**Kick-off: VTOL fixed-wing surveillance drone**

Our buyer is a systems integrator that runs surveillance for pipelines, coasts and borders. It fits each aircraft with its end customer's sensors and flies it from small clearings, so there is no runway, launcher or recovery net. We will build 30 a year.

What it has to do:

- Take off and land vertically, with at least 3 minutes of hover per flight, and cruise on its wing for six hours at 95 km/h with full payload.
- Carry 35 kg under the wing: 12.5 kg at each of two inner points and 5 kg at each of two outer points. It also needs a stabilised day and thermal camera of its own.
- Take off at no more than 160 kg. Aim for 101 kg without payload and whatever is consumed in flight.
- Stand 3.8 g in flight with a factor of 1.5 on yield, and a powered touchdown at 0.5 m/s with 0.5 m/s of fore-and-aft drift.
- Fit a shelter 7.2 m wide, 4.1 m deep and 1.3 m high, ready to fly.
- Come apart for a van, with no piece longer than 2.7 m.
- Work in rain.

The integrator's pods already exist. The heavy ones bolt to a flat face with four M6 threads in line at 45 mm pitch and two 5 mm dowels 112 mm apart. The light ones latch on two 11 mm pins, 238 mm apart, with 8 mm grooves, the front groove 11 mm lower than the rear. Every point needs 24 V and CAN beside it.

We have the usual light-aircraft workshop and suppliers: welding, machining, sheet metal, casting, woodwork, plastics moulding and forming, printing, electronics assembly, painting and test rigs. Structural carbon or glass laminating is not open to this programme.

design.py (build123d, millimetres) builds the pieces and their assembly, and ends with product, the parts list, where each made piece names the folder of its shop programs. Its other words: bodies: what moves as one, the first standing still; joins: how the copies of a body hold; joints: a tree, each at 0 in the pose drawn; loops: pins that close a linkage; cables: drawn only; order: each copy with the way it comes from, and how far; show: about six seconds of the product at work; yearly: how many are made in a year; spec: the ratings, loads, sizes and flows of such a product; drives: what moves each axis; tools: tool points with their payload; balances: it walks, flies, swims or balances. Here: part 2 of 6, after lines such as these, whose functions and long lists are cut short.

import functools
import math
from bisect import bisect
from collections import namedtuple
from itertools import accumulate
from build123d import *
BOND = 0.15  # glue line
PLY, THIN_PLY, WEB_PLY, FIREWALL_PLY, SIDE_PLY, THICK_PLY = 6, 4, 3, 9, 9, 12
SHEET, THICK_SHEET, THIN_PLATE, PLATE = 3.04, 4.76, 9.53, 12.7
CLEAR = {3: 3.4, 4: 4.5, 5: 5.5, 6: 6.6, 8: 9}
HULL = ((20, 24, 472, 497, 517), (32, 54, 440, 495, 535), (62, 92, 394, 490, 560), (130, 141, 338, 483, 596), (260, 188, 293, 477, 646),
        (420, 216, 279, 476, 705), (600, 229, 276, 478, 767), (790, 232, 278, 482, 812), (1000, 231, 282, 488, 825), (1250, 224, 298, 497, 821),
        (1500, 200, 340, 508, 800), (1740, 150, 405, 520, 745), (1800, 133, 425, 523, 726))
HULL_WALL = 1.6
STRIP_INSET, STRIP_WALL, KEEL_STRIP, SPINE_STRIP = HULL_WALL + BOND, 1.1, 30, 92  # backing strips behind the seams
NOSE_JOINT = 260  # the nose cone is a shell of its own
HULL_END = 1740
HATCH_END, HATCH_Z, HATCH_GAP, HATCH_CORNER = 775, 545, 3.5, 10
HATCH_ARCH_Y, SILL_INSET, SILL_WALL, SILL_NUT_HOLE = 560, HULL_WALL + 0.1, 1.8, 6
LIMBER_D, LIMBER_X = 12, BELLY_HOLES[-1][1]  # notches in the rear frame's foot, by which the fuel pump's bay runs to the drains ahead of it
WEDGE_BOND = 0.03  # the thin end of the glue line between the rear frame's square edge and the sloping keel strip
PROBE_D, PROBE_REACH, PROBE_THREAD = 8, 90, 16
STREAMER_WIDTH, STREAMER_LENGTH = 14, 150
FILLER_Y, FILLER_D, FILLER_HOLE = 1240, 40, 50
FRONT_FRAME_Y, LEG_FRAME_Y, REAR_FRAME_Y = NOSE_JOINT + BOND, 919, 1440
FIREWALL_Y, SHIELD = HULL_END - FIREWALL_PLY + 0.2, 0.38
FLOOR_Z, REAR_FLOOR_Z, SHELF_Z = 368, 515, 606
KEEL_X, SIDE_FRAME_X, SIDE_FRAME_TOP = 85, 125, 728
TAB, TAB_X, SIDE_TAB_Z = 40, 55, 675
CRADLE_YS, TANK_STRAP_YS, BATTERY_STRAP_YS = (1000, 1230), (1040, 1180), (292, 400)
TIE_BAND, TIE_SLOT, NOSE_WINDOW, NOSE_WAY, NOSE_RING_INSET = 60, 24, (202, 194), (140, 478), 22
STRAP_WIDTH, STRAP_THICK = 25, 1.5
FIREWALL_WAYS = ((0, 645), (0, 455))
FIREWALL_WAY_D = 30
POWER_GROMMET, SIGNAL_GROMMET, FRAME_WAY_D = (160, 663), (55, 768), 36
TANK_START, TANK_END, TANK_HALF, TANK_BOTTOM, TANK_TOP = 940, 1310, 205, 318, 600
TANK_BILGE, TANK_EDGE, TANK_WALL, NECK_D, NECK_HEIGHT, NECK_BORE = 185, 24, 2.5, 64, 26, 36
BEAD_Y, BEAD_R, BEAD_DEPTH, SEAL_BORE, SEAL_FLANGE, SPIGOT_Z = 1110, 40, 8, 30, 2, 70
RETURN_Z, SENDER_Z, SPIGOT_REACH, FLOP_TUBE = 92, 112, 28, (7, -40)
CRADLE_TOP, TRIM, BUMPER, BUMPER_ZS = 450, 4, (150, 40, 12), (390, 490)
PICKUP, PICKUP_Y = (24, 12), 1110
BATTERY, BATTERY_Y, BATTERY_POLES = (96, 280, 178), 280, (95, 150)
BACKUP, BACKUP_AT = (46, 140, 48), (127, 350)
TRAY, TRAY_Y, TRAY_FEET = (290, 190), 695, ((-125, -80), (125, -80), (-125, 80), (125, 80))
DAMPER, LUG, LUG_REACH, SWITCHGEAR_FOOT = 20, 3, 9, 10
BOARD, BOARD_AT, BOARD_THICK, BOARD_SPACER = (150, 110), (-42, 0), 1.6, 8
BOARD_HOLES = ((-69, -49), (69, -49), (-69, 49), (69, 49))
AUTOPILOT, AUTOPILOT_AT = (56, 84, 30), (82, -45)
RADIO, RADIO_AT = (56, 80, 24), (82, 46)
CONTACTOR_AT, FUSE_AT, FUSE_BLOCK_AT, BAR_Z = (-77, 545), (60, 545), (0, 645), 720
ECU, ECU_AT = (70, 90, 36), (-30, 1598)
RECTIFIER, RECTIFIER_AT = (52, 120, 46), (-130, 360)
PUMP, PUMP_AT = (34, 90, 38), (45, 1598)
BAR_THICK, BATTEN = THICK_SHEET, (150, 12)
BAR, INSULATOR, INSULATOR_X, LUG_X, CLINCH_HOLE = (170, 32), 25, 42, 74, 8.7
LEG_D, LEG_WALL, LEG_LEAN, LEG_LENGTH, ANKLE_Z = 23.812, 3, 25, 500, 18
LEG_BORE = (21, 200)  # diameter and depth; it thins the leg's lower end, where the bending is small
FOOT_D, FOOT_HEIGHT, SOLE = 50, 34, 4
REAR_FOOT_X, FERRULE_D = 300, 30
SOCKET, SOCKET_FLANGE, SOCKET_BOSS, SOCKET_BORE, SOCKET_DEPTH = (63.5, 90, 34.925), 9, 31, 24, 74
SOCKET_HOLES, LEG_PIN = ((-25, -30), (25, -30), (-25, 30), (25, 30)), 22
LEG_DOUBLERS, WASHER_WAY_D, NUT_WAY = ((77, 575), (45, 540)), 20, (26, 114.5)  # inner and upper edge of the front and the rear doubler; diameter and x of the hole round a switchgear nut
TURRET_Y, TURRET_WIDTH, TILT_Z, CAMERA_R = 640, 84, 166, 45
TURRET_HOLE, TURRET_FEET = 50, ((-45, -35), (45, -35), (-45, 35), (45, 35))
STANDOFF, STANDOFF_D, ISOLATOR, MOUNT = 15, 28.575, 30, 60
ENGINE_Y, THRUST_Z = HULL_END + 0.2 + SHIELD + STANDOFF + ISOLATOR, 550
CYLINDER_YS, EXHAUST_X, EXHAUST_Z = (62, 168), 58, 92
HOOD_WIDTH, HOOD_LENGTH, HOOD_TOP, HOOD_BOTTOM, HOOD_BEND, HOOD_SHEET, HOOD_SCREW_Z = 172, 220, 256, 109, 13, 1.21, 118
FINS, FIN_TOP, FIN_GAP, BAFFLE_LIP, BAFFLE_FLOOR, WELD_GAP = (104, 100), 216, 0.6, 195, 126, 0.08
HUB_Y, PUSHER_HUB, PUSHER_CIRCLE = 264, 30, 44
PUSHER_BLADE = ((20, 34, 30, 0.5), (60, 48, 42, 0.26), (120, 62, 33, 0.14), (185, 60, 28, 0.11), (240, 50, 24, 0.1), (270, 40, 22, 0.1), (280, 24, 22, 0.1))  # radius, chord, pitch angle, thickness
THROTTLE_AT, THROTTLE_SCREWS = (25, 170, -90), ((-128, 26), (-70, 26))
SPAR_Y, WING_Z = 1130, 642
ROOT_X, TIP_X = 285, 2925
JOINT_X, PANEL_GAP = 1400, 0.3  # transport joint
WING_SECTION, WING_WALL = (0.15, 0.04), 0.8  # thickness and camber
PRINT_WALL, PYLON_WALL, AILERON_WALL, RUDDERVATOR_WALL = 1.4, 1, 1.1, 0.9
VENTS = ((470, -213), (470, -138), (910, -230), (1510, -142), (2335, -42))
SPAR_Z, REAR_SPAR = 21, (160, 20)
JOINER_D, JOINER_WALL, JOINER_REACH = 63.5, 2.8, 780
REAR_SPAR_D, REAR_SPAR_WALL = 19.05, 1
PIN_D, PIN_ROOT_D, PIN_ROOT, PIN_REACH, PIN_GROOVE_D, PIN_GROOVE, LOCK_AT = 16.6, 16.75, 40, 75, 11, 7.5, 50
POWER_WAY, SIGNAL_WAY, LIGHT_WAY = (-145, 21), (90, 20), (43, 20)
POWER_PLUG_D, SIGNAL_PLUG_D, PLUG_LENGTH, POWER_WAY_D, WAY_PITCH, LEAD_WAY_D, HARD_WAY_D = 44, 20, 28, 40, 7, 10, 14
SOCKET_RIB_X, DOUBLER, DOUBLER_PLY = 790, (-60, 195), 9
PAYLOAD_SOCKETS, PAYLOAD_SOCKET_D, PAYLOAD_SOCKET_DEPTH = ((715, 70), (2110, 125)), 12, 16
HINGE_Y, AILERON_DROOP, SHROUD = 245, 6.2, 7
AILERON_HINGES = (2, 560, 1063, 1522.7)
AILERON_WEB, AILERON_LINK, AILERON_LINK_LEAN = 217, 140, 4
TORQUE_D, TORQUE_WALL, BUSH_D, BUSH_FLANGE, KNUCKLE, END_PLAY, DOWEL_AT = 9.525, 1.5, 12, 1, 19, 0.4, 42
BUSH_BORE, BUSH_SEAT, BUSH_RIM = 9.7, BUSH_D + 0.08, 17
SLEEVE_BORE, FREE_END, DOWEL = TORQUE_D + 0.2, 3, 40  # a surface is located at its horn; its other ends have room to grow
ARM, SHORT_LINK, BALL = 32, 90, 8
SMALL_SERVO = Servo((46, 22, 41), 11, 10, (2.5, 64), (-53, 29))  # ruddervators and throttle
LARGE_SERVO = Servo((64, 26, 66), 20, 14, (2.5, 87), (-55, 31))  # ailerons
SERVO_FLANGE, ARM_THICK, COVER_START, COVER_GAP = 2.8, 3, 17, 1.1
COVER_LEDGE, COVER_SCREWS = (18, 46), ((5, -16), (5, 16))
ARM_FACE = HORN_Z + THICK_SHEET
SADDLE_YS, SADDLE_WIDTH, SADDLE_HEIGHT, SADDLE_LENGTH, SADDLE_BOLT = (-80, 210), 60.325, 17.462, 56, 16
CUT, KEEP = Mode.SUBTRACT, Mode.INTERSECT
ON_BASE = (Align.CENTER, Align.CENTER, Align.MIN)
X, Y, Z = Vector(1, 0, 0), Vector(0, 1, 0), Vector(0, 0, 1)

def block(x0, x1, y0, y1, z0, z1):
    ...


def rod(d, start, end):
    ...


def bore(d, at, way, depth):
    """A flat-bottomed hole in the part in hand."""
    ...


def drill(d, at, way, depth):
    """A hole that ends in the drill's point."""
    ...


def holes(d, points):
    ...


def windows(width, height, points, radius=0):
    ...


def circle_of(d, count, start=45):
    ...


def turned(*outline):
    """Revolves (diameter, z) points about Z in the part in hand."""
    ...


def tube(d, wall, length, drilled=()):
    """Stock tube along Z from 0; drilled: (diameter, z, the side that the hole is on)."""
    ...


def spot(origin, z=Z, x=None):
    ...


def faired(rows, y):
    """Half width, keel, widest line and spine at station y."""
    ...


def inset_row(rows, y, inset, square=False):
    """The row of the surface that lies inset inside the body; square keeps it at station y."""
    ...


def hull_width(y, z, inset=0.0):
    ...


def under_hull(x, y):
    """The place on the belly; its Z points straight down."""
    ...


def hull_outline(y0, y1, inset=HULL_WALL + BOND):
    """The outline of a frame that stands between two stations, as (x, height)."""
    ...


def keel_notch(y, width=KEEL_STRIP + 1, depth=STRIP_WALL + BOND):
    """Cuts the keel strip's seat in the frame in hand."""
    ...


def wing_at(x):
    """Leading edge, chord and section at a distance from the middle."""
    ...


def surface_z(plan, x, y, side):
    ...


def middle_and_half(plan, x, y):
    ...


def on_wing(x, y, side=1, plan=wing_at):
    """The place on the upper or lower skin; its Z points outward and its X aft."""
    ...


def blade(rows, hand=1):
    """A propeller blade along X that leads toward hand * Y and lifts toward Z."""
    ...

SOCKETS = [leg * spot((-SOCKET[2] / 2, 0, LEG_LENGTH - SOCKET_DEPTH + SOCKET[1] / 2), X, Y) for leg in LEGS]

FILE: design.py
def make_streamer():
    """A ribbon on a clip that snaps over the probe."""
    with BuildPart() as part:
        with BuildSketch():
            Rectangle(STREAMER_WIDTH, STREAMER_LENGTH, align=(Align.CENTER, Align.MAX))
        extrude(amount=0.5, both=True)
        Cylinder(STREAMER_WIDTH / 2, 10)
        Cylinder(PROBE_D / 2, 10, mode=CUT)
        add(block(-2, 2, 0, STREAMER_WIDTH, -5, 5), mode=CUT)
    return part.part


def make_whip_antenna():
    with BuildPart() as part:
        turned((0, -10), (6, -10), (6, 0), (12, 0), (12, 8), (9, 12), (7, 60), (4, 63), (0, 63))
    return part.part


def make_satellite_antenna():
    with BuildPart() as part:
        turned((0, -12), (12, -12), (12, 0), (20, 0), (20, 3), (9, 5), (9, 16), (34, 17), (34, 22), (22, 26), (7, 27), (6, 40), (0, 41))
    return part.part


def make_switch():
    with BuildPart() as part:
        turned((0, -24), (10, -24), (10, -12), (12, -12), (12, 0), (19, 0), (19, 6), (16, 8), (0, 8))
        with Locations((0, 0, 8)):
            Box(14, 4, 6, align=ON_BASE)
    return part.part


# ---------------------------------------------------------------- frames and floors (sketched as x and height, x and station, or station and height)

FLOOR_START, FLOOR_TOP = FRONT_FRAME_Y + PLY, FLOOR_Z + PLY


def frame_at(y, thick=PLY):
    return spot((0, y + thick / 2, 0), -Y, X)


def tab_slots(z, play=0.2):
    windows(TAB + play, PLY + play, [(side * TAB_X, z + PLY / 2) for side in (1, -1)])


def tabs(start, end, end_thick=PLY):
    for y, length in ((start - PLY / 2, PLY), (end + end_thick / 2, end_thick)):
        with Locations((TAB_X, y), (-TAB_X, y)):
            Rectangle(TAB, length)


def socket_holes(socket):
    return [(side * p.X, p.Z) for side in (1, -1) for p in ((socket * Pos(*hole)).position for hole in SOCKET_HOLES)]


def make_nose_ring():
    with BuildPart() as part:
        with BuildSketch():
            add(hull_outline(NOSE_JOINT - PLY, NOSE_JOINT))
            add(hull_outline(NOSE_JOINT - PLY, NOSE_JOINT, NOSE_RING_INSET), mode=CUT)
        extrude(amount=PLY / 2, both=True)
    return part.part


def make_front_frame():
    with BuildPart() as part:
        with BuildSketch():
            add(hull_outline(FRONT_FRAME_Y, FRONT_FRAME_Y + PLY))
            windows(*NOSE_WINDOW, [(0, FLOOR_TOP - 0.5 + NOSE_WINDOW[1] / 2)], 4)
            holes(40, [(0, 332)])
            windows(110, 40, [(0, 602)], 18)
            windows(48, 110, [(side * NOSE_WAY[0], NOSE_WAY[1]) for side in (1, -1)], 22)
            tab_slots(FLOOR_Z)
        extrude(amount=PLY / 2, both=True)
    return part.part


def make_hatch_arch():
    with BuildPart() as part:
        with BuildSketch():
            add(hull_outline(HATCH_ARCH_Y, HATCH_ARCH_Y + THIN_PLY))
            _, half, _, mid, spine = inset_row(HULL, HATCH_ARCH_Y, 24)
            with Locations((0, mid)):
                Ellipse(half, spine - mid, mode=CUT)
            windows(600, 600, [(0, HATCH_Z + 40 - 300)])
        extrude(amount=THIN_PLY / 2, both=True)
    return part.part


def unit_holes(size, at=(0, 0)):
    """The two fixing holes under a cased unit."""
    return [(at[0], at[1] + side * (size[1] / 2 - 12)) for side in (-1, 1)]


def lug_holes(size, at=(0, 0)):
    """The holes in the two lugs of a unit that is screwed down from above."""
    return [(at[0] - side * (size[0] / 2 - 7), at[1] + side * (size[1] / 2 + LUG_REACH)) for side in (-1, 1)]


CONTACTOR, FUSE, FUSE_BLOCK, BLOCK_COVER = (54, 92, 72), (40, 140, 40), (56, 210, 52), 160
MONITOR, MONITOR_BORE, MONITOR_SOCKETS = (40, 70, 12), 18, ((-8, -26), (8, -26))  # the fuse block's sensor head, and its sockets for the CAN lead and the sense lead
SWITCHGEAR_HOLES = [(x + along, z) for size, (x, z) in ((CONTACTOR, CONTACTOR_AT), (FUSE, FUSE_AT), (FUSE_BLOCK, FUSE_BLOCK_AT)) for _, along in unit_holes(size)]
INSULATOR_POINTS = [(side * INSULATOR_X, 0) for side in (1, -1)]
FRAME_WAYS = [(side * x, z) for x, z in (POWER_GROMMET, SIGNAL_GROMMET) for side in (1, -1)]
RECTIFIER_HOLES, REAR_UNIT_HOLES = lug_holes(RECTIFIER, RECTIFIER_AT), lug_holes(PUMP, PUMP_AT) + lug_holes(ECU, ECU_AT)


def wing_frame(y, socket, floor_z, drilled, window=False, keel_bond=BOND):
    with BuildPart() as part:
        with BuildSketch():
            add(hull_outline(y, y + PLY))
            keel_notch(y, depth=STRIP_WALL + keel_bond)
            if window:
                windows(196, 128, [(0, SHELF_Z + 88)], 40)
            for z in (floor_z, SHELF_Z):
                tab_slots(z)
            windows(SIDE_PLY + 0.2, TAB + 0.2, [(side * SIDE_FRAME_X, SIDE_TAB_Z) for side in (1, -1)])
            holes(CLEAR[6], socket_holes(socket))
            for d, points in drilled:
                holes(d, points)
        extrude(amount=PLY / 2, both=True)
    return part.part


def make_leg_frame():
    """Also the vapour wall between the tank and the lift rail, all of whose joints stand on its front face."""
    return wing_frame(LEG_FRAME_Y, SOCKETS[0], FLOOR_Z, [(7, SWITCHGEAR_HOLES), (CLEAR[6], [(x, BAR_Z) for x, _ in INSULATOR_POINTS]), (FRAME_WAY_D, FRAME_WAYS)])


def make_rear_frame():
    foot = under_hull(LIMBER_X, REAR_FRAME_Y + PLY).position.Z + STRIP_INSET
    limbers = [(side * LIMBER_X, foot) for side in (1, -1)]
    return wing_frame(REAR_FRAME_Y, SOCKETS[1], REAR_FLOOR_Z, [(40, [(0, 378)]), (56, [(0, 564)]), (LIMBER_D, limbers)], window=True, keel_bond=WEDGE_BOND)


def leg_tie(socket):
    """Ties a pair of leg sockets together, so that their twist cancels in metal and the plywood takes only the weight."""
    x, _, z = socket.position
    with BuildPart() as part:
        with BuildSketch():
            with Locations((0, z)):
                Rectangle(2 * x, TIE_BAND)
            for side in (1, -1):
                with Locations((side * x, z)):
                    RectangleRounded(SOCKET[0] + 8, SOCKET[1] - 4, 8, rotation=side * LEG_LEAN)
            with Locations((0, z)):
                SlotOverall(2 * x - SOCKET[1] - TIE_SLOT, TIE_SLOT, mode=CUT)
            holes(6.1, socket_holes(socket))
        extrude(amount=SHEET / 2, both=True)
    return part.part


def make_front_leg_tie():
    return leg_tie(SOCKETS[0])


def make_rear_leg_tie():
    return leg_tie(SOCKETS[1])


LEG_DOUBLER_YS = (LEG_FRAME_Y + PLY + BOND, REAR_FRAME_Y - BOND - DOUBLER_PLY)


def leg_doubler(y, socket, inner, top, drilled=()):
    """Backs a frame behind a leg socket, out to the skin, against the leg's fore-and-aft bending. The socket's screws lie sunk in it."""
    with BuildPart() as part:
        with BuildSketch():
            add(hull_outline(y, y + DOUBLER_PLY))
            windows(600, 600, [(0, top + 300)])
            windows(600, 2 * top, [(inner - 300, top)])
            holes(WASHER_WAY_D, socket_holes(socket)[:len(SOCKET_HOLES)])
            for d, point in drilled:
                holes(d, [point])
        extrude(amount=DOUBLER_PLY / 2, both=True)
    return part.part


def make_front_leg_doubler():
    return leg_doubler(LEG_DOUBLER_YS[0], SOCKETS[0], *LEG_DOUBLERS[0], [(NUT_WAY[0], (NUT_WAY[1], FUSE_AT[1]))])


def make_rear_leg_doubler():
    return leg_doubler(LEG_DOUBLER_YS[1], SOCKETS[1], *LEG_DOUBLERS[1])


ENGINE_BOLTS = [(a * MOUNT, THRUST_Z + b * MOUNT) for a in (-1, 1) for b in (-1, 1)]


def firewall_holes():
    holes(CLEAR[8], ENGINE_BOLTS)
    holes(FIREWALL_WAY_D, FIREWALL_WAYS)


def make_firewall():
    with BuildPart() as part:
        with BuildSketch():
            add(hull_outline(FIREWALL_Y, FIREWALL_Y + FIREWALL_PLY))
            tab_slots(REAR_FLOOR_Z, 0.5)
            firewall_holes()
        extrude(amount=FIREWALL_PLY / 2, both=True)
    return part.part


def make_fire_shield():
    with BuildPart() as part:
        with BuildSketch():
            add(hull_outline(HULL_END - 5, HULL_END - 4))
            firewall_holes()
        extrude(amount=SHIELD / 2, both=True)
    return part.part


def grommet(hole, inside, grip):
    with BuildPart() as part:
        turned((inside, -2), (hole + 6, -2), (hole + 6, 0), (hole, 0), (hole, grip), (hole + 6, grip), (hole + 6, grip + 2), (inside, grip + 2))
    return part.part


def make_grommet():
    return grommet(FIREWALL_WAY_D, 24, FIREWALL_PLY + SHIELD)


def make_frame_grommet():
    return grommet(FRAME_WAY_D, 31, PLY)


def cable_bush(hole, thick):
    shank, mouth, way, flange = hole - 0.1, hole - 2, hole - 3, hole + 3
    with BuildPart() as part:
        turned((mouth, -1.2), (flange, -1.2), (flange, 0), (shank, 0), (shank, thick + 0.5), (shank - 1, thick + 1), (mouth, thick + 1), (way, thick), (way, 0))
    return part.part


def make_cable_bush():
    return cable_bush(LEAD_WAY_D, SHEET)


def make_long_cable_bush():
    return cable_bush(HARD_WAY_D, THIN_PLATE)


BATTERY_HALF, BATTERY_ENDS = BATTERY[0], [BATTERY_Y + way * (BATTERY[1] / 2 + 0.1) for way in (-1, 1)]


def make_floor():
    with BuildPart() as part:
        with BuildSketch():
            with BuildLine():
                edge = Spline(*((hull_width(y, FLOOR_Z, HULL_WALL + BOND / 2), y) for y in (FLOOR_START, *range(300, 840, 30), LEG_FRAME_Y - 70)))
                Polyline(edge @ 1, (100, LEG_FRAME_Y), (0, LEG_FRAME_Y))
                Line((0, FLOOR_START), edge @ 0)
                mirror(about=Plane.YZ)
            make_face()
            tabs(FLOOR_START, LEG_FRAME_Y)
            windows(6, STRAP_WIDTH + 2, [(s * (BATTERY_HALF + 3), y) for s in (1, -1) for y in BATTERY_STRAP_YS])
            windows(6, STRAP_WIDTH + 2, [(BACKUP_AT[0] + s * (BACKUP[0] / 2 + 3), BACKUP_AT[1]) for s in (1, -1)])
            windows(110, 80, [(0, 345)], 20)
            for length, y in ((130, 515), (84, 738), (90, 845)):
                windows(130, length, [(0, y)], 20)
            windows(62, 120, [(s * 131, y) for s in (1, -1) for y in (525, TRAY_Y)], 20)
            holes(56, [(0, TURRET_Y)])
            holes(6, RECTIFIER_HOLES)
            holes(CLEAR[4], [(x, TURRET_Y + y) for x, y in TURRET_FEET] + [(x, TRAY_Y + y) for x, y in TRAY_FEET])
        extrude(amount=PLY / 2, both=True)
    return part.part


def make_battery_tray():
    """Carries the lift packs through the front frame into the nose."""
    start, end = BATTERY_ENDS[0] - BATTEN[1], BATTERY_ENDS[1] + BATTEN[1]
    with BuildPart() as part:
        with BuildSketch():
            side = [(BATTEN[0] / 2 + 3, start), (BATTERY_HALF, start + 60), (BATTERY_HALF, end)]
            Polygon(*side, *((-x, y) for x, y in reversed(side)), align=None)
            windows(110, 80, [(0, 345)], 20)
        extrude(amount=PLY / 2, both=True)
    return part.part


def make_keel_beam():
    with BuildPart() as part:
        with BuildSketch():
            Polygon((FLOOR_START, 0), (FLOOR_START, -42), (420, -62), (LEG_FRAME_Y, -62), (LEG_FRAME_Y, 0), align=None)
            windows(STRAP_WIDTH + 4, 6, [(y, 0) for y in BATTERY_STRAP_YS])
            holes(28, [(y, -31) for y in range(440, 900, 65)])
        extrude(amount=PLY / 2, both=True)
    return part.part


def make_rear_floor():
    start = REAR_FRAME_Y + PLY
    with BuildPart() as part:
        with BuildSketch():
            Polygon((-105, start), (105, start), (105, FIREWALL_Y), (-105, FIREWALL_Y), align=None)
            tabs(start, FIREWALL_Y, FIREWALL_PLY)
            windows(180, 64, [(0, 1498)], 15)
            windows(180, 50, [(0, 1691)], 15)
            holes(6, REAR_UNIT_HOLES)
        extrude(amount=PLY / 2, both=True)
    return part.part


SHELF_START = LEG_FRAME_Y + PLY


def make_shelf():
    half = SIDE_FRAME_X - SIDE_PLY / 2 - 0.1
    with BuildPart() as part:
        with BuildSketch():
            Polygon((-half, SHELF_START), (half, SHELF_START), (half, REAR_FRAME_Y), (-half, REAR_FRAME_Y), align=None)
            tabs(SHELF_START, REAR_FRAME_Y)
            holes(NECK_D + 3, [(0, FILLER_Y)])  # keeps the tank from sliding
            windows(190, 90, [(0, BEAD_Y), (0, 1360)], 25)
            windows(190, 64, [(0, 980)], 25)
        extrude(amount=PLY / 2, both=True)
    return part.part


def make_side_frame():
    """Carries the wing joiner between the leg frame and the rear frame."""
    in_wing = lambda y, z: [(SPAR_Y + y, WING_Z + z)]
    with BuildPart() as part:
        with BuildSketch():
            Polygon((SHELF_START, SHELF_Z), (REAR_FRAME_Y, SHELF_Z), (REAR_FRAME_Y, SIDE_FRAME_TOP - 16), (SPAR_Y + 100, SIDE_FRAME_TOP), (SHELF_START, SIDE_FRAME_TOP), align=None)
            with Locations((SHELF_START - PLY / 2, SIDE_TAB_Z), (REAR_FRAME_Y + PLY / 2, SIDE_TAB_Z)):
                Rectangle(PLY, TAB)
            windows(STRAP_WIDTH + 4, 20, [(y, SHELF_Z) for y in TANK_STRAP_YS])
            holes(JOINER_D + 2 * BOND, in_wing(0, SPAR_Z))
            holes(REAR_SPAR_D + 2 * BOND, in_wing(*REAR_SPAR))
            holes(60, in_wing(*POWER_WAY))
            holes(40, in_wing(*SIGNAL_WAY) + in_wing(240, SPAR_Z))
        extrude(amount=SIDE_PLY / 2, both=True)
    return part.part


# ---------------------------------------------------------------- fuel tank

def tank_section(inset=0.0, top=TANK_TOP):
    with BuildSketch(mode=Mode.PRIVATE) as sketch:
        with Locations((0, (top + TANK_BOTTOM) / 2)):
            Rectangle(2 * (TANK_HALF - inset), top - TANK_BOTTOM - 2 * inset)
        fillet(sketch.vertices().group_by(Axis.Y)[0], TANK_BILGE - inset)
        fillet(sketch.vertices().group_by(Axis.Y)[-1], 40 - inset)
    return sketch.sketch


def tank_form(inset=0.0):
    """The moulded shape, with its neck still closed."""
    section, top = Plane.XZ.offset(-TANK_START - inset) * tank_section(inset), TANK_TOP + NECK_HEIGHT - inset
    with BuildPart(mode=Mode.PRIVATE) as part:
        extrude(section, TANK_END - TANK_START - 2 * inset, dir=Y)
        fillet([edge for face in part.faces().filter_by(Axis.Y) for edge in face.edges()], TANK_EDGE - inset)
        add(rod(NECK_D - 2 * inset, (0, FILLER_Y, TANK_TOP - 30), (0, FILLER_Y, top)))
        fillet(part.edges().group_by(Axis.Z)[-1], 8 - inset)
        fillet([edge for edge in part.edges().filter_by(GeomType.CIRCLE) if abs(edge.radius - NECK_D / 2 + inset) < 0.01 and edge.center().Z < TANK_TOP + 1], 3 + inset)
        bore(2 * (BEAD_R + inset), (-TANK_HALF, BEAD_Y, TANK_TOP + BEAD_R - BEAD_DEPTH), X, 2 * TANK_HALF)  # stiffens the top
    return part.part


def make_fuel_tank():
    outside, inside = tank_form(), tank_form(TANK_WALL)
    with BuildPart() as part:
        add(outside)
        add(inside, mode=CUT)
        bore(NECK_BORE, (0, FILLER_Y, TANK_TOP + NECK_HEIGHT), -Z, 10)
    return part.part

def tank_cradle(y):
    seat = tank_section(-TRIM - 0.05)
    with BuildPart() as part:
        with BuildSketch():
            add(hull_outline(y, y + PLY))
            windows(600, 600, [(0, CRADLE_TOP + 300)])
            add(seat, mode=CUT)
            keel_notch(y, KEEL_STRIP + 14, 4)  # lets spills run to the drains
        extrude(amount=PLY / 2, both=True)
    return part.part


def make_cradle_trim():
    outside, inside = tank_section(-TRIM), tank_section()
    with BuildPart() as part:
        with BuildSketch():
            add(outside)
            add(inside, mode=CUT)
            windows(600, 600, [(0, CRADLE_TOP + 300)])
        extrude(amount=PLY / 2 + 1, both=True)
    return part.part


def make_tank_bumper():
    with BuildPart() as part:
        with BuildSketch():
            RectangleRounded(*BUMPER[:2], 5)
        extrude(amount=BUMPER[2] / 2, both=True)
    return part.part


def make_front_tank_cradle():
    return tank_cradle(CRADLE_YS[0])


def make_rear_tank_cradle():
    return tank_cradle(CRADLE_YS[1])


def make_tank_pad():
    with BuildPart() as part:
        with BuildSketch():
            RectangleRounded(220, 40, 5)
        extrude(amount=(SHELF_Z - TANK_TOP) / 2, both=True)
    return part.part


def make_tank_strap():
    outside, inside = tank_section(-STRAP_THICK, SHELF_Z + PLY), tank_section(0, SHELF_Z + PLY)
    with BuildPart() as part:
        with BuildSketch():
            add(outside)
            add(inside, mode=CUT)
        extrude(amount=STRAP_WIDTH / 2, both=True)
    return part.part


FILLER_TOP = faired(HULL, FILLER_Y)[3] + 2 - TANK_TOP - NECK_HEIGHT


def make_fuel_filler():
    """A filler pipe with vented cap, feed and return spigots, a stub for the flop tube and a level probe; its origin is on the tank's neck."""
    top, (stub_y, stub_end) = FILLER_TOP, FLOP_TUBE
    with BuildPart() as part:
        turned((27, -12), (SEAL_BORE - 1, -12), (SEAL_BORE + 0.8, -9), (SEAL_BORE + 0.8, SEAL_FLANGE), (46, SEAL_FLANGE), (46, 8), (34, 10), (34, top - 26), (FILLER_D, top - 20),
               (FILLER_D, top - 1), (FILLER_D - 2, top), (0, top), (0, top - 8), (27, top - 8))
        add(rod(6, (0, -stub_y, SPIGOT_Z + 4), (0, -stub_y, stub_end)))
        add(rod(6, (0, -stub_y, SPIGOT_Z), (0, 15, SPIGOT_Z)))
        add(rod(6, (8, 8, SENDER_Z), (8, 8, TANK_BOTTOM - TANK_TOP - NECK_HEIGHT + 14)))
        for z in (SPIGOT_Z, RETURN_Z, SENDER_Z):
            add(rod(8, (0, 14, z), (0, SPIGOT_REACH, z)))
    return part.part


def make_filler_collar():
    """Seals the filler's head in the skin, so that spills run off outside."""
    with BuildPart() as part:
        turned((FILLER_D - 1.8, -14), (FILLER_HOLE - 1, -14), (FILLER_HOLE + 1, -11), (FILLER_HOLE + 1, -2), (FILLER_D - 1.8, -1))
    return part.part


def make_fuel_pickup():
    """A weighted felt filter on the flop tube's end, which follows the fuel."""
    with BuildPart() as part:
        Cylinder(PICKUP[0] / 2, PICKUP[1], align=ON_BASE)
        chamfer(part.edges().filter_by(GeomType.CIRCLE), 2)
    return part.part


def make_filler_seal():
    """A top-hat seal that the filler pipe swells in the neck; its origin is on the neck."""
    with BuildPart() as part:
        turned((SEAL_BORE, -8), (NECK_BORE - 1, -8), (NECK_BORE + 0.6, -6), (NECK_BORE + 0.6, 0), (46, 0), (46, SEAL_FLANGE), (SEAL_BORE, SEAL_FLANGE))
    return part.part


# ---------------------------------------------------------------- batteries, power parts and avionics

def strap(width, height):
    """A hook-and-loop strap round a rectangle that stands on its origin."""
    with BuildPart() as part:
        with BuildSketch():
            with Locations((0, height / 2)):
                RectangleRounded(width + 2 * STRAP_THICK, height + 2 * STRAP_THICK, STRAP_THICK)
                Rectangle(width, height, mode=CUT)
        extrude(amount=STRAP_WIDTH / 2, both=True)
    return part.part


def make_battery_strap():
    return strap(2 * BATTERY_HALF, BATTERY[2] + 2 * PLY)


def make_backup_strap():
    return strap(BACKUP[0], BACKUP[2] + PLY)


def make_lift_battery():
    with BuildPart() as part:
        Box(*BATTERY, align=ON_BASE)
        fillet(part.edges().filter_by(Axis.Z), 8)
        add(block(-16, 16, BATTERY[1] / 2, BATTERY[1] / 2 + 12, BATTERY_POLES[0] - 14, BATTERY_POLES[1] + 14))
    return part.part


def make_battery_stop():
    with BuildPart() as part:
        with BuildSketch():
            RectangleRounded(*BATTEN, 2)
        extrude(amount=PLY / 2, both=True)
    return part.part


def make_backup_battery():
    with BuildPart() as part:
        Box(*BACKUP, align=ON_BASE)
        fillet(part.edges().filter_by(Axis.Z), 5)
    return part.part


def lugs(size):
    """Adds two fixing lugs to the unit in hand."""
    for x, y in lug_holes(size):
        add(block(x - 7, x + 7, 0, y + math.copysign(6, y), 0, LUG))
        bore(CLEAR[4], (x, y, 0), Z, LUG)


def cased_unit(size, lugged=False, fins=0):
    """A bought unit in a case with a socket at each end, and two lugs or two tapped holes underneath."""
    width, length, height = size
    with BuildPart() as part:
        Box(*size, align=ON_BASE)
        fillet(part.edges().filter_by(Axis.Z), 4)
        for k in range(fins):
            x = (k - (fins - 1) / 2) * width / (fins + 1)
            add(block(x - 2, x + 2, -length, length, height - 8, height), mode=CUT)
        add(block(-0.35 * width, 0.35 * width, -length / 2 - 4, length / 2 + 4, 8, 20))
        if lugged:
            lugs(size)
        else:
            for x, y in unit_holes(size):
                bore(4, (x, y, 0), Z, 8)
    return part.part


def make_autopilot():
    return cased_unit(AUTOPILOT)


def make_radio():
    return cased_unit(RADIO)


def make_engine_controller():
    return cased_unit(ECU, lugged=True)


def make_rectifier():
    return cased_unit(RECTIFIER, lugged=True, fins=5)


def make_fuel_pump():
    width, length, height = PUMP
    with BuildPart() as part:
        Box(width - 10, length - 8, 12, align=ON_BASE)
        add(rod(width, (0, -length / 2 + 6, height - width / 2), (0, length / 2 - 6, height - width / 2)))
        add(rod(8, (0, -length / 2 - 4, height - width / 2), (0, length / 2 + 4, height - width / 2)))
        lugs(PUMP)
    return part.part


CONTACTOR_STUD, FUSE_STUD = 17, 42


def make_contactor():
    width, length, height = CONTACTOR
    with BuildPart() as part:
        with BuildSketch():
            SlotOverall(length, 26, rotation=90)
        extrude(amount=SWITCHGEAR_FOOT)
        Cylinder(width / 2, height - 14, align=ON_BASE)
        with Locations((-CONTACTOR_STUD, 0, 0), (CONTACTOR_STUD, 0, 0)):
            Cylinder(7, height, align=ON_BASE)
        for x, y in unit_holes(CONTACTOR):
            bore(CLEAR[5], (x, y, 0), Z, SWITCHGEAR_FOOT)
    return part.part


def make_main_fuse():
    width, length, height = FUSE
    with BuildPart() as part:
        Box(width, length, SWITCHGEAR_FOOT, align=ON_BASE)
        Box(width - 8, 56, height - 6, align=ON_BASE)
        with Locations((0, -FUSE_STUD, 0), (0, FUSE_STUD, 0)):
            Cylinder(7, height, align=ON_BASE)
        for x, y in unit_holes(FUSE):
            bore(CLEAR[5], (x, y, 0), Z, SWITCHGEAR_FOOT)
    return part.part


def make_fuse_block():
    """Four fuses under one cover: the feeder comes in at the top, through the Hall sensor's head, and two branches leave by each end."""
    width, length, height = FUSE_BLOCK
    with BuildPart() as part:
        Box(width - 26, length, SWITCHGEAR_FOOT, align=ON_BASE)
        Box(width, BLOCK_COVER, height, align=ON_BASE)
        with BuildSketch(Plane.XY.offset(height)):
            RectangleRounded(*MONITOR[:2], 6)
            holes(MONITOR_BORE, [(0, 0)])
        extrude(amount=MONITOR[2])
        for x, y in unit_holes(FUSE_BLOCK):
            bore(CLEAR[5], (x, y, 0), Z, SWITCHGEAR_FOOT)
    return part.part


WING_LUGS = [(side * LUG_X, y) for side in (1, -1) for y in (-WAY_PITCH, WAY_PITCH)]
FEEDER_LUG, FEEDER_BARREL = (0, 0), (-20, 34)


def make_bus_bar():
    with BuildPart() as part:
        with BuildSketch():
            RectangleRounded(*BAR, 3)
            holes(CLEAR[6], INSULATOR_POINTS)
            holes(CLINCH_HOLE, [*WING_LUGS, FEEDER_LUG])
        extrude(amount=BAR_THICK / 2, both=True)
    return part.part


def make_insulator():
    with BuildPart() as part:
        with BuildSketch():
            RegularPolygon(10, 6, major_radius=False)
        extrude(amount=INSULATOR)
        Cylinder(3, INSULATOR + 12, align=ON_BASE)
        bore(6, (0, 0, 0), Z, 10)
    return part.part


def make_wing_lug():
    with BuildPart() as part:
        add(block(-7, 14, -6, 6, 0, 2))
        add(rod(11, (13, 0, 5.7), (30, 0, 5.7)))
        bore(6.4, (0, 0, 0), Z, 2)
    return part.part


def make_feeder_lug():
    x, top = FEEDER_BARREL
    with BuildPart() as part:
        add(block(x, 9, -10, 10, 0, 2))
        add(rod(16, (x, 0, 0.2), (x, 0, top)))
        bore(6.4, (0, 0, 0), Z, 2)
    return part.part


def rubber_mount(d, length, m, depth):
    """A rubber bobbin with a tapped steel end plate on each side."""
    with BuildPart() as part:
        turned((0, 0), (d, 0), (d, 2), (d - 3, length / 2), (d, length - 2), (d, length), (0, length))
        bore(m, (0, 0, 0), Z, depth)
        bore(m, (0, 0, length), -Z, depth)
    return part.part


def make_damper():
    return rubber_mount(15, DAMPER, 4, 6)


def make_isolator():
    return rubber_mount(30, ISOLATOR, 8, 10)


def make_avionics_tray():
    with BuildPart() as part:
        with BuildSketch():
            RectangleRounded(*TRAY, 10)
            windows(100, 70, [BOARD_AT], 15)
            holes(CLEAR[4], [*TRAY_FEET, *unit_holes(AUTOPILOT, AUTOPILOT_AT), *unit_holes(RADIO, RADIO_AT)])
            holes(CLEAR[3], [(BOARD_AT[0] + x, BOARD_AT[1] + y) for x, y in BOARD_HOLES])
            holes(20, [(0, -76)])
        extrude(amount=THIN_PLY / 2, both=True)
    return part.part


def make_power_board():
    with BuildPart() as part:
        with BuildSketch():
            RectangleRounded(*BOARD, 4)
            holes(3.2, BOARD_HOLES)
        extrude(amount=BOARD_THICK)
    return part.part


def make_board_spacer():
    with BuildPart() as part:
        with BuildSketch():
            RegularPolygon(2.75, 6, major_radius=False)
            Circle(1.5, mode=CUT)
        extrude(amount=BOARD_SPACER)
    return part.part


# ---------------------------------------------------------------- camera turret (origin on the tilt axis)

TURRET_TOP = FLOOR_Z - DAMPER - SHEET - TILT_Z
TURRET_SCREWS = circle_of(30, 4)


def make_camera_plate():
    with BuildPart() as part:
        with BuildSketch():
            RectangleRounded(112, 92, 11)
            holes(CLEAR[4], [*TURRET_FEET, *TURRET_SCREWS])
            holes(14, [(0, 0)])
        extrude(amount=SHEET / 2, both=True)
    return part.part


def make_turret_base():
    with BuildPart() as part:
        turned((20.1, 67), (TURRET_WIDTH, 67), (TURRET_WIDTH, 96), (70, 103), (44, 103), (44, TURRET_TOP), (0, TURRET_TOP), (0, 91), (20.1, 91))
        for x, y in TURRET_SCREWS:
            bore(4, (x, y, TURRET_TOP), -Z, 8)
    return part.part


def make_turret_yoke():
    with BuildPart() as part:
        with BuildSketch(Plane.YZ):
            Circle(CAMERA_R - 2)
            Rectangle(60, 58, align=(Align.CENTER, Align.MIN))
        extrude(amount=TURRET_WIDTH / 2, both=True)
        fillet([edge for face in part.faces().filter_by(Axis.X) for edge in face.edges().filter_by(GeomType.CIRCLE)], 4)
        add(block(-30, 30, -60, 60, -60, 54), mode=CUT)
        turned((0, 54), (TURRET_WIDTH, 54), (TURRET_WIDTH, 66.5), (20, 66.5), (20, 90.8), (0, 90.8))
        bore(14.1, (-38, 0, 0), X, 76)
    return part.part


def make_camera():
    with BuildPart() as part:
        add(rod(2 * CAMERA_R, (-29.6, 0, 0), (29.6, 0, 0)))
        fillet(part.edges().filter_by(GeomType.CIRCLE), 3)
        add(rod(14, (-37.8, 0, 0), (37.8, 0, 0)))
        add(block(-40, 40, -60, -39, -40, 40), mode=CUT)
        for d, x, z in ((28, -10, 3), (18, 16, 8), (10, 15, -12)):
            bore(d, (x, -40, z), Y, 4)
    return part.part


# ---------------------------------------------------------------- legs

LEG_HOLES = [(CLEAR[4], LEG_LENGTH - LEG_PIN, side) for side in (X, -X)]


def make_leg():
    with BuildPart() as part:
        add(tube(LEG_D, LEG_WALL, LEG_LENGTH, LEG_HOLES))
        drill(LEG_BORE[0], (0, 0, 0), Z, LEG_BORE[1])
    return part.part


SOCKET_PIN_Y = SOCKET_DEPTH - SOCKET[1] / 2 - LEG_PIN


def make_leg_socket():
    width, length, height = SOCKET
    with BuildPart() as part:
        Box(*SOCKET, align=ON_BASE)
        for side in (1, -1):
            add(block(side * SOCKET_BOSS / 2, side * width, -length, length, SOCKET_FLANGE, height), mode=CUT)
        for x, y in SOCKET_HOLES:
            bore(6, (x, y, 0), Z, SOCKET_FLANGE)
        bore(4, (0, SOCKET_PIN_Y, 0), Z, height / 2)
        bore(CLEAR[4], (0, SOCKET_PIN_Y, height), -Z, height / 2)
        drill(SOCKET_BORE, (0, -length / 2, height / 2), Y, SOCKET_DEPTH)
    return part.part


def make_foot():
    lean = math.radians(LEG_LEAN)
    with BuildPart() as part:
        with Locations((0, 0, SOLE)):
            Cylinder(FOOT_D / 2, FOOT_HEIGHT - SOLE, align=ON_BASE)
        fillet(part.edges().group_by(Axis.Z)[-1], 9)
        bore(LEG_D + 2 * BOND, (0, 0, ANKLE_Z), (-math.sin(lean), 0, math.cos(lean)), 50)
    return part.part


def make_ferrule():
    """A round-ended rubber cap for a rear leg; its origin is the leg's end."""
    drop = (ANKLE_Z - FERRULE_D / 2) / math.cos(math.radians(LEG_LEAN))
    with BuildPart() as part:
        with Locations((0, 0, -drop)):
            Sphere(FERRULE_D / 2)
            Cylinder(FERRULE_D / 2, FOOT_HEIGHT, align=ON_BASE)
        bore(LEG_D - 0.8, (0, 0, 0), Z, FOOT_HEIGHT)
    return part.part


def make_sole():
    with BuildPart() as part:
        with BuildSketch():
            Circle(FOOT_D / 2 - 1)
        extrude(amount=SOLE / 2, both=True)
    return part.part


# ---------------------------------------------------------------- engine (origin on the crank axis, at the mounting face)

EXHAUSTS = [spot((side * EXHAUST_X, y, EXHAUST_Z), X * side, -Z) for side, y in zip((1, -1), CYLINDER_YS)]
EXHAUST_SCREW = 23
HOOD_INSIDE = HOOD_WIDTH / 2 - HOOD_SHEET
THROTTLE = spot(THROTTLE_AT, X, Y)
ENGINE_TAPS = [*((5, place * Pos(0, y), 10) for place in EXHAUSTS for y in (-EXHAUST_SCREW, EXHAUST_SCREW)),
               *((5, spot((side * HOOD_INSIDE, y, HOOD_SCREW_Z), X * side), 10) for side in (1, -1) for y in CYLINDER_YS),
               *((4, THROTTLE * Pos(x, y, -SHEET / 2), 9) for x, y in THROTTLE_SCREWS)]


def make_engine():
    """An upright in-line two-stroke twin, with its starter-generator ahead and its throttle body below."""
    tx, ty, tz = THROTTLE_AT
    with BuildPart() as part:
        with BuildSketch(Plane.XZ):
            for angle in (45, -45):
                SlotCenterToCenter(2 * math.sqrt(2) * MOUNT, 30, rotation=angle)
            holes(CLEAR[8], [(x, z - THRUST_Z) for x, z in ENGINE_BOLTS])
        extrude(amount=-8)
        for d, y0, y1 in ((96, -34, -4), (60, -4, 0), (104, 0, 218), (76, 218, 232), (52, 232, HUB_Y - 17)):
            add(rod(d, (0, y0, 0), (0, y1, 0)))
        for y in CYLINDER_YS:
            add(rod(72, (0, y, 30), (0, y, FIN_TOP)))
            add(rod(22, (0, y, FIN_TOP), (0, y, 244)))
            add(rod(14, (-HOOD_INSIDE, y, HOOD_SCREW_Z), (HOOD_INSIDE, y, HOOD_SCREW_Z)))
            with BuildSketch(*(Plane.XY.offset(z) for z in range(114, FIN_TOP, 11))):
                with Locations((0, y)):
                    RectangleRounded(*FINS, 22)
            extrude(amount=3)
        for place in EXHAUSTS:
            add(place * block(-15, 15, -31, 31, -12, 0))
            add(place * block(-15, 15, -20, 20, -35, 0))
        add(rod(42, (0, ty, -40), (0, ty, tz - 26)))
        add(rod(48, (0, ty, tz - 26), (0, ty, tz - 62)))
        add(rod(18, (0, ty, tz), (tx + ARM_FACE - ARM_THICK - 0.4, ty, tz)))
        for x, y in THROTTLE_SCREWS:
            add(THROTTLE * block(x - 7, x + 7, y - 7, y + 24, -16, -SHEET / 2))
        bore(8.1, (tx + 10, ty, tz), -X, 30)
        bore(25.1, (0, HUB_Y, 0), -Y, 70)
        for m, place, depth in ENGINE_TAPS:
            bore(m, place.position, -Plane(place).z_dir, depth)
    return part.part


def make_crank_hub():
    """Its origin is on the propeller's seat."""
    with BuildPart() as part:
        turned((0, -69.8), (25, -69.8), (25, -16.6), (62, -16.6), (62, 0), (12, 0), (12, 19), (10, 20), (0, 20))
        for x, y in circle_of(PUSHER_CIRCLE, 6, 30):
            bore(5, (x, y, 0), -Z, 14)
    return part.part


def lever(shaft_depth):
    """A shaft with an arm along X, as on a servo or the throttle."""
    with BuildPart() as part:
        with BuildSketch(Plane.XY.offset(ARM_FACE)):
            Circle(7)
            with Locations((ARM / 2, 0)):
                SlotCenterToCenter(ARM, 9)
            holes(3, [(ARM, 0)])
        extrude(amount=-ARM_THICK)
        add(rod(8, (0, 0, -shaft_depth), (0, 0, ARM_FACE)))
    return part.part


def make_throttle_lever():
    return lever(19.8)


def make_throttle_bracket():
    with BuildPart() as part:
        with BuildSketch():
            with Locations((-SHORT_LINK - 10, 9)):
                RectangleRounded(78, 52, 5)
            servo_seat(SHORT_LINK)
            holes(CLEAR[4], THROTTLE_SCREWS)
        extrude(amount=SHEET / 2, both=True)
    return part.part


def make_silencer():
    """A canister that hangs beside the crankcase; Z points away from the exhaust port and X down."""
    with BuildPart() as part:
        with BuildSketch():
            RectangleRounded(30, 62, 8)
            holes(CLEAR[5], [(0, -EXHAUST_SCREW), (0, EXHAUST_SCREW)])
        extrude(amount=5)
        add(rod(26, (0, 0, 0), (0, 0, 65)))
        add(rod(20, (0, 0, 50), (24, 0, 50)))
        add(rod(58, (22, 0, 50), (180, 0, 50)))
        add(rod(20, (180, 0, 50), (220, 0, 50)))
        for d, start, way, depth in ((22, (0, 0, 0), Z, 63), (56, (23, 0, 50), X, 156), (17, (0, 0, 50), X, 230)):
            bore(d, start, way, depth)
    return part.part


def make_cooling_hood():
    with BuildPart() as part:
        with BuildSketch(Plane.XZ) as sketch:
            for inset, mode in ((0, Mode.ADD), (HOOD_SHEET, CUT)):
                with Locations((0, HOOD_TOP - 200)):
                    RectangleRounded(HOOD_WIDTH - 2 * inset, 400 - 2 * inset, HOOD_BEND + HOOD_SHEET - inset, mode=mode)
            windows(400, 400, [(0, HOOD_BOTTOM - 200)])
        extrude(amount=-HOOD_LENGTH)
        for y in CYLINDER_YS:
            bore(CLEAR[5], (-HOOD_WIDTH, y, HOOD_SCREW_Z), X, 2 * HOOD_WIDTH)
    return part.part


# Ram air fills the hood's top and its left side, crosses the fins of both cylinders, and leaves by the right side.
BAFFLE_YS = (CYLINDER_YS[0] - FINS[1] / 2 - 2, HOOD_LENGTH)
BAFFLE_X, BAFFLE_HALF, BAFFLE_REACH = FINS[0] / 2 + FIN_GAP, HOOD_INSIDE - WELD_GAP, BAFFLE_YS[1] - BAFFLE_YS[0] - HOOD_SHEET - 0.5
BAFFLE_BENDS = {1: FIN_TOP + 2 - HOOD_SHEET, -1: BAFFLE_FLOOR + 2 * HOOD_SHEET}  # where the front baffle's lid (1) and the rear baffle's floor (-1) leave their walls


def baffle_wall(way):
    """As (x, height), seen from inside the hood."""
    edge = BAFFLE_BENDS[way]
    with BuildSketch(mode=Mode.PRIVATE) as sketch:
        with Locations((0, HOOD_TOP - 200)):
            RectangleRounded(2 * BAFFLE_HALF, 400 - 2 * (HOOD_SHEET + WELD_GAP), HOOD_BEND)
        windows(400, 400, [(0, (HOOD_BOTTOM if way > 0 else edge) - 200)])
        windows(400, 400, [(0, edge + 200), (BAFFLE_X - 200, BAFFLE_LIP + 200)] if way > 0 else [(-BAFFLE_X - 200, FIN_TOP + 2 - 200)])
    return sketch.sketch


def baffle(way):
    """A wall across the hood, with a strip bent up from it that closes the gap beside the fins."""
    edge, t, wall = BAFFLE_BENDS[way], HOOD_SHEET, baffle_wall(way)
    with BuildPart() as part:
        extrude(wall, t)
        with BuildSketch(Plane.YZ.offset(BAFFLE_X)):
            with Locations((edge, 2 * t)):
                Circle(2 * t)
                Circle(t, mode=CUT)
            with Locations((edge + way * t, t)):
                Rectangle(2 * t, 2 * t, mode=KEEP)
            with Locations((edge + way * 1.5 * t, t + BAFFLE_REACH / 2)):
                Rectangle(t, BAFFLE_REACH - 2 * t)
        extrude(amount=BAFFLE_HALF - BAFFLE_X)
    return part.part


def make_front_baffle():
    return baffle(1)


def make_rear_baffle():
    return baffle(-1)


def make_engine_standoff():
    with BuildPart() as part:
        turned((CLEAR[8], 0), (STANDOFF_D, 0), (STANDOFF_D, STANDOFF), (CLEAR[8], STANDOFF))
    return part.part


def propeller(rows, count, hand, hub_d, hub, pilot, m, screws):
    one = blade(rows, hand).moved(Pos(0, 0, hub / 2))
    with BuildPart() as part:
        Cylinder(hub_d / 2, hub, align=ON_BASE)
        with PolarLocations(0, count):
            add(one)
        bore(pilot + 0.1, (0, 0, 0), Z, hub)
        for x, y in screws:
            bore(CLEAR[m], (x, y, -5), Z, hub + 10)
    return part.part


def make_pusher():
    return propeller(PUSHER_BLADE, 3, 1, 66, PUSHER_HUB, 12, 5, circle_of(PUSHER_CIRCLE, 6, 30))


def clamp_plate(d, m, screws):
    with BuildPart() as part:
        with BuildSketch():
            Circle(d / 2)
            holes(CLEAR[m], screws)
            holes(16, [(0, 0)])
        extrude(amount=THICK_SHEET / 2, both=True)
    return part.part


def make_pusher_plate():
    return clamp_plate(62, 5, circle_of(PUSHER_CIRCLE, 6, 30))


# ---------------------------------------------------------------- servos, links and hinges (origin on the hinge, X aft, Z along it)

def servo_holes(servo):
    return [(x, side * servo.pitch / 2) for x in (servo.axis - servo.case[0] - 4, servo.axis + 4) for side in (-1, 1)]


def servo_seat(link, servo=SMALL_SERVO, frame=Location()):
    """Cuts the servo's window and its four M3 holes in the sketch in hand."""
    length, width, _ = servo.case
    with Locations(frame * Pos(-link, 0)):
        windows(length + 0.4, width + 0.4, [(servo.axis - length / 2, 0)])
        holes(3, servo_holes(servo))


def servo_case(servo):
    length, width, depth = servo.case
    with BuildPart() as part:
        add(block(servo.axis - length, servo.axis, -width / 2, width / 2, -depth, SHEET / 2 + SERVO_FLANGE))
        fillet(part.edges().filter_by(Axis.Z), 2)
        with BuildSketch(Plane.XY.offset(SHEET / 2)):
            with Locations((servo.axis - length / 2, 0)):
                RectangleRounded(length + 16, width - 1, 2)
            holes(CLEAR[3], servo_holes(servo))
        extrude(amount=SERVO_FLANGE)
        bore(8.1, (0, 0, 10), -Z, 22)
    return part.part


def make_servo_case():
    return servo_case(SMALL_SERVO)


def make_aileron_servo_case():
    return servo_case(LARGE_SERVO)


def make_servo_arm():
    return lever(11.8)


def make_rod_end():
    with BuildPart() as part:
        Cylinder(6.5, 6)
        add(rod(5.6, (0, 0, 0), (10, 0, 0)))
        add(rod(7, (9, 0, 0), (22, 0, 0)))
        Sphere(4.55, mode=CUT)
        bore(4, (22, 0, 0), -X, 12)
    return part.part


def make_rod_end_ball():
    with BuildPart() as part:
        Sphere(4.5)
        Box(20, 20, 6.8, mode=KEEP)
        Cylinder(2.6, BALL)
        Cylinder(1.55, BALL, mode=CUT)
    return part.part


def pushrod(link):
    with BuildPart() as part:
        add(rod(4, (0, 0, 0), (0, 0, 24 - link)))
    return part.part


def make_bush():
    """Its origin is under the flange."""
    with BuildPart() as part:
        turned((BUSH_BORE, -SHEET), (BUSH_D - 0.6, -SHEET), (BUSH_SEAT, 0.5 - SHEET), (BUSH_SEAT, 0), (BUSH_RIM, 0), (BUSH_RIM, BUSH_FLANGE), (BUSH_BORE, BUSH_FLANGE))
    return part.part


def make_dowel():
    with BuildPart() as part:
        turned((0, 0), (3.2, 0), (4, 0.6), (4, DOWEL - 0.6), (3.2, DOWEL), (0, DOWEL))
    return part.part


def surface_wire(radius, chord, z=0.0, inset=0.0):
    """A control surface's section: a round nose about the hinge, and straight flanks to the trailing edge."""
    lean = math.asin((radius - 1.2) / chord)
    r, end = radius - inset, chord - 10 * inset
    shoulder, edge = (r * math.sin(lean), r * math.cos(lean)), (end, (r - end * math.sin(lean)) / math.cos(lean))
    corners = [Vector(*shoulder, z), Vector(*edge, z), Vector(edge[0], -edge[1], z), Vector(shoulder[0], -shoulder[1], z)]
    return Wire([*(Edge.make_line(a, b) for a, b in zip(corners, corners[1:])), Edge.make_three_point_arc(corners[-1], (-r, 0, z), corners[0])])


def surface_segment(size_at, start, end, wall=AILERON_WALL):
    """A hollow, webbed length of aileron or ruddervator with a funnelled sleeve for the hinge tube and a dowel boss at each end."""
    length = end - start
    with BuildPart() as part:
        add(Solid.make_loft([surface_wire(*size_at(start + z), z) for z in (0, length)], ruled=True))
        for z0, z1 in ((2.5, length / 2 - 1), (length / 2 + 1, length - 2.5)):
            web = block(DOWEL_AT - wall / 2, DOWEL_AT + wall / 2, -50, 50, z0 + 28, z1 - 28)
            add(Solid.make_loft([surface_wire(*size_at(start + z), z, wall) for z in (z0, z1)], ruled=True) - web, mode=CUT)
        for z, way in ((0, Z), (length, -Z)):
            add(rod(TORQUE_D + 4, (0, 0, z), Z * z + way * 20))
            add(rod(8, (DOWEL_AT, 0, z), Vector(DOWEL_AT, 0, z) + way * 16))
            bore(4.2, (DOWEL_AT, 0, z), way, 16)
        bore(SLEEVE_BORE, (0, 0, 0), Z, length)
        for z, way in ((0, Z), (20, -Z), (length / 2 - 1, Z), (length - 20, Z), (length, -Z)):
            add(Solid.make_cone(SLEEVE_BORE / 2 + 1, SLEEVE_BORE / 2 - 0.1, 1.65, Plane(Z * z, z_dir=way)), mode=CUT)
        bore(9, (22, 0, 0), Z, length)  # lets the powder out
    return part.part


def horn_pin(lean):
    return ARM * math.sin(math.radians(lean)), -ARM * math.cos(math.radians(lean))


def horn(radius, chord, lean):
    """An end rib of the surface with the lever on it, bonded and dowelled to the segments. A set screw in its top keeps the hinge tube, which goes in dry."""
    with BuildPart() as part:
        with BuildSketch():
            add(Face(surface_wire(radius, chord)))
            windows(200, 100, [(DOWEL_AT + 14 + 100, 0)])
            with Locations(Rot(0, 0, lean) * Pos(0, -ARM / 2)):
                SlotCenterToCenter(ARM, 12, rotation=90)
            holes(SLEEVE_BORE, [(0, 0)])
            holes(4.1, [(DOWEL_AT, 0)])
            holes(3, [horn_pin(lean)])
        extrude(amount=THICK_SHEET / 2, both=True)
        bore(3, (0, 0, 0), Y, radius + 1)
    return part.part


def hook_holes(length):
    """A hook in one of these draws a hinge tube out."""
    return [(2.5, z, X) for z in (12, length - 12)]


def knuckle(web, y, z):
    """Adds to the rib in hand the lug that reaches through the web to the hinge."""
    with Locations(((web - 20 + y) / 2, z)):
        SlotCenterToCenter(y - web + 20, KNUCKLE)
    holes(BUSH_D, [(y, z)])


def shear_web(plan, x0, x1, y, lugs):
    """Closes the torsion box ahead of a control surface."""
    edge = lambda x, side: min(side * surface_z(plan, x, y + d, side) for d in (0, WEB_PLY)) - WING_WALL - BOND
    with BuildPart() as part:
        with BuildSketch():
            Polygon((x0, -edge(x0, -1)), (x1, -edge(x1, -1)), (x1, edge(x1, 1)), (x0, edge(x0, 1)), align=None)
            windows(SHEET + 0.5, KNUCKLE + 0.4, lugs)
        extrude(amount=WEB_PLY / 2, both=True)
    return part.part


# ---------------------------------------------------------------- wing

def hinge_z(x):
    inner, outer = (middle_and_half(wing_at, s, HINGE_Y)[0] for s in (JOINT_X, TIP_X))
    return inner + (outer - inner) * (x - JOINT_X) / (TIP_X - JOINT_X)


AILERON = spot((JOINT_X, HINGE_Y, hinge_z(JOINT_X)), (TIP_X - JOINT_X, 0, hinge_z(TIP_X) - hinge_z(JOINT_X)), Y)
INNER_PANEL, OUTER_PANEL = (ROOT_X + PANEL_GAP, JOINT_X - PANEL_GAP), (JOINT_X + PANEL_GAP, TIP_X - PANEL_GAP)
LOCK_XS = (ROOT_X + LOCK_AT, JOINT_X - LOCK_AT)
SADDLE_FOOT, RAIL_FOOT = SADDLE_LENGTH, 24


def foot_slots(x, stations, length, plate):
    return [(x, y, plate + 2.5, length + 5) for y in stations]


def link_slots(x, servo_y, hinge_y, servo):
    """Ways through the skin: a bay by which the servo comes out, and a slot for the horn."""
    (x0, x1), (y0, y1) = servo.bay_x, servo.bay_y
    return [(x + (x0 + x1) / 2, servo_y + (y0 + y1) / 2, x1 - x0, y1 - y0), (x + 6, hinge_y - 6, 11, 32)]


def ledges(plan, x, servo_y, servo):
    """On the skin at a servo bay's front and rear edges; X points into the bay."""
    return [on_wing(x + (COVER_START + servo.bay_x[1] - 1) / 2, servo_y + y, -1, plan) * Rot(0, 0, turn) for y, turn in zip(servo.bay_y, (0, 180))]

def cover_over(plan, x, servo_y, servo):
    """The part of the lower skin that closes a servo bay, up to the servo's arm."""
    return dict(plan=plan, x0=x + COVER_START, x1=x + servo.bay_x[1] - COVER_GAP, side=-1, start=servo_y + servo.bay_y[0] + COVER_GAP, end=servo_y + servo.bay_y[1] - COVER_GAP,
                drilled=[(CLEAR[3], ledge * Pos(*screw)) for ledge in ledges(plan, x, servo_y, servo) for screw in COVER_SCREWS])


def make_cover_ledge():
    with BuildPart() as part:
        with BuildSketch():
            RectangleRounded(*COVER_LEDGE, 2)
            holes(3, COVER_SCREWS)
        extrude(amount=SHEET / 2, both=True)
    return part.part


def vent_holes(x0, x1):
    return [(8, on_wing(x, y)) for x, y in VENTS if x0 < x < x1]


def payload_holes(x0, x1):
    return [(PAYLOAD_SOCKET_D + 0.2, on_wing(x, y, -1)) for x, y in PAYLOAD_SOCKETS if x0 < x < x1]


def over_wing(x, y, side):
    return spot((x, y, surface_z(wing_at, x, y, side)), Z * side)


AILERON_SERVO = (JOINT_X + AILERON_HINGES[1], HINGE_Y - AILERON_LINK)
WING_COVER = cover_over(wing_at, *AILERON_SERVO, LARGE_SERVO)
INNER_UPPER = dict(plan=wing_at, x0=INNER_PANEL[0], x1=INNER_PANEL[1], side=1, drilled=[*vent_holes(*INNER_PANEL), *((11, over_wing(x, REAR_SPAR[0], 1)) for x in LOCK_XS)])
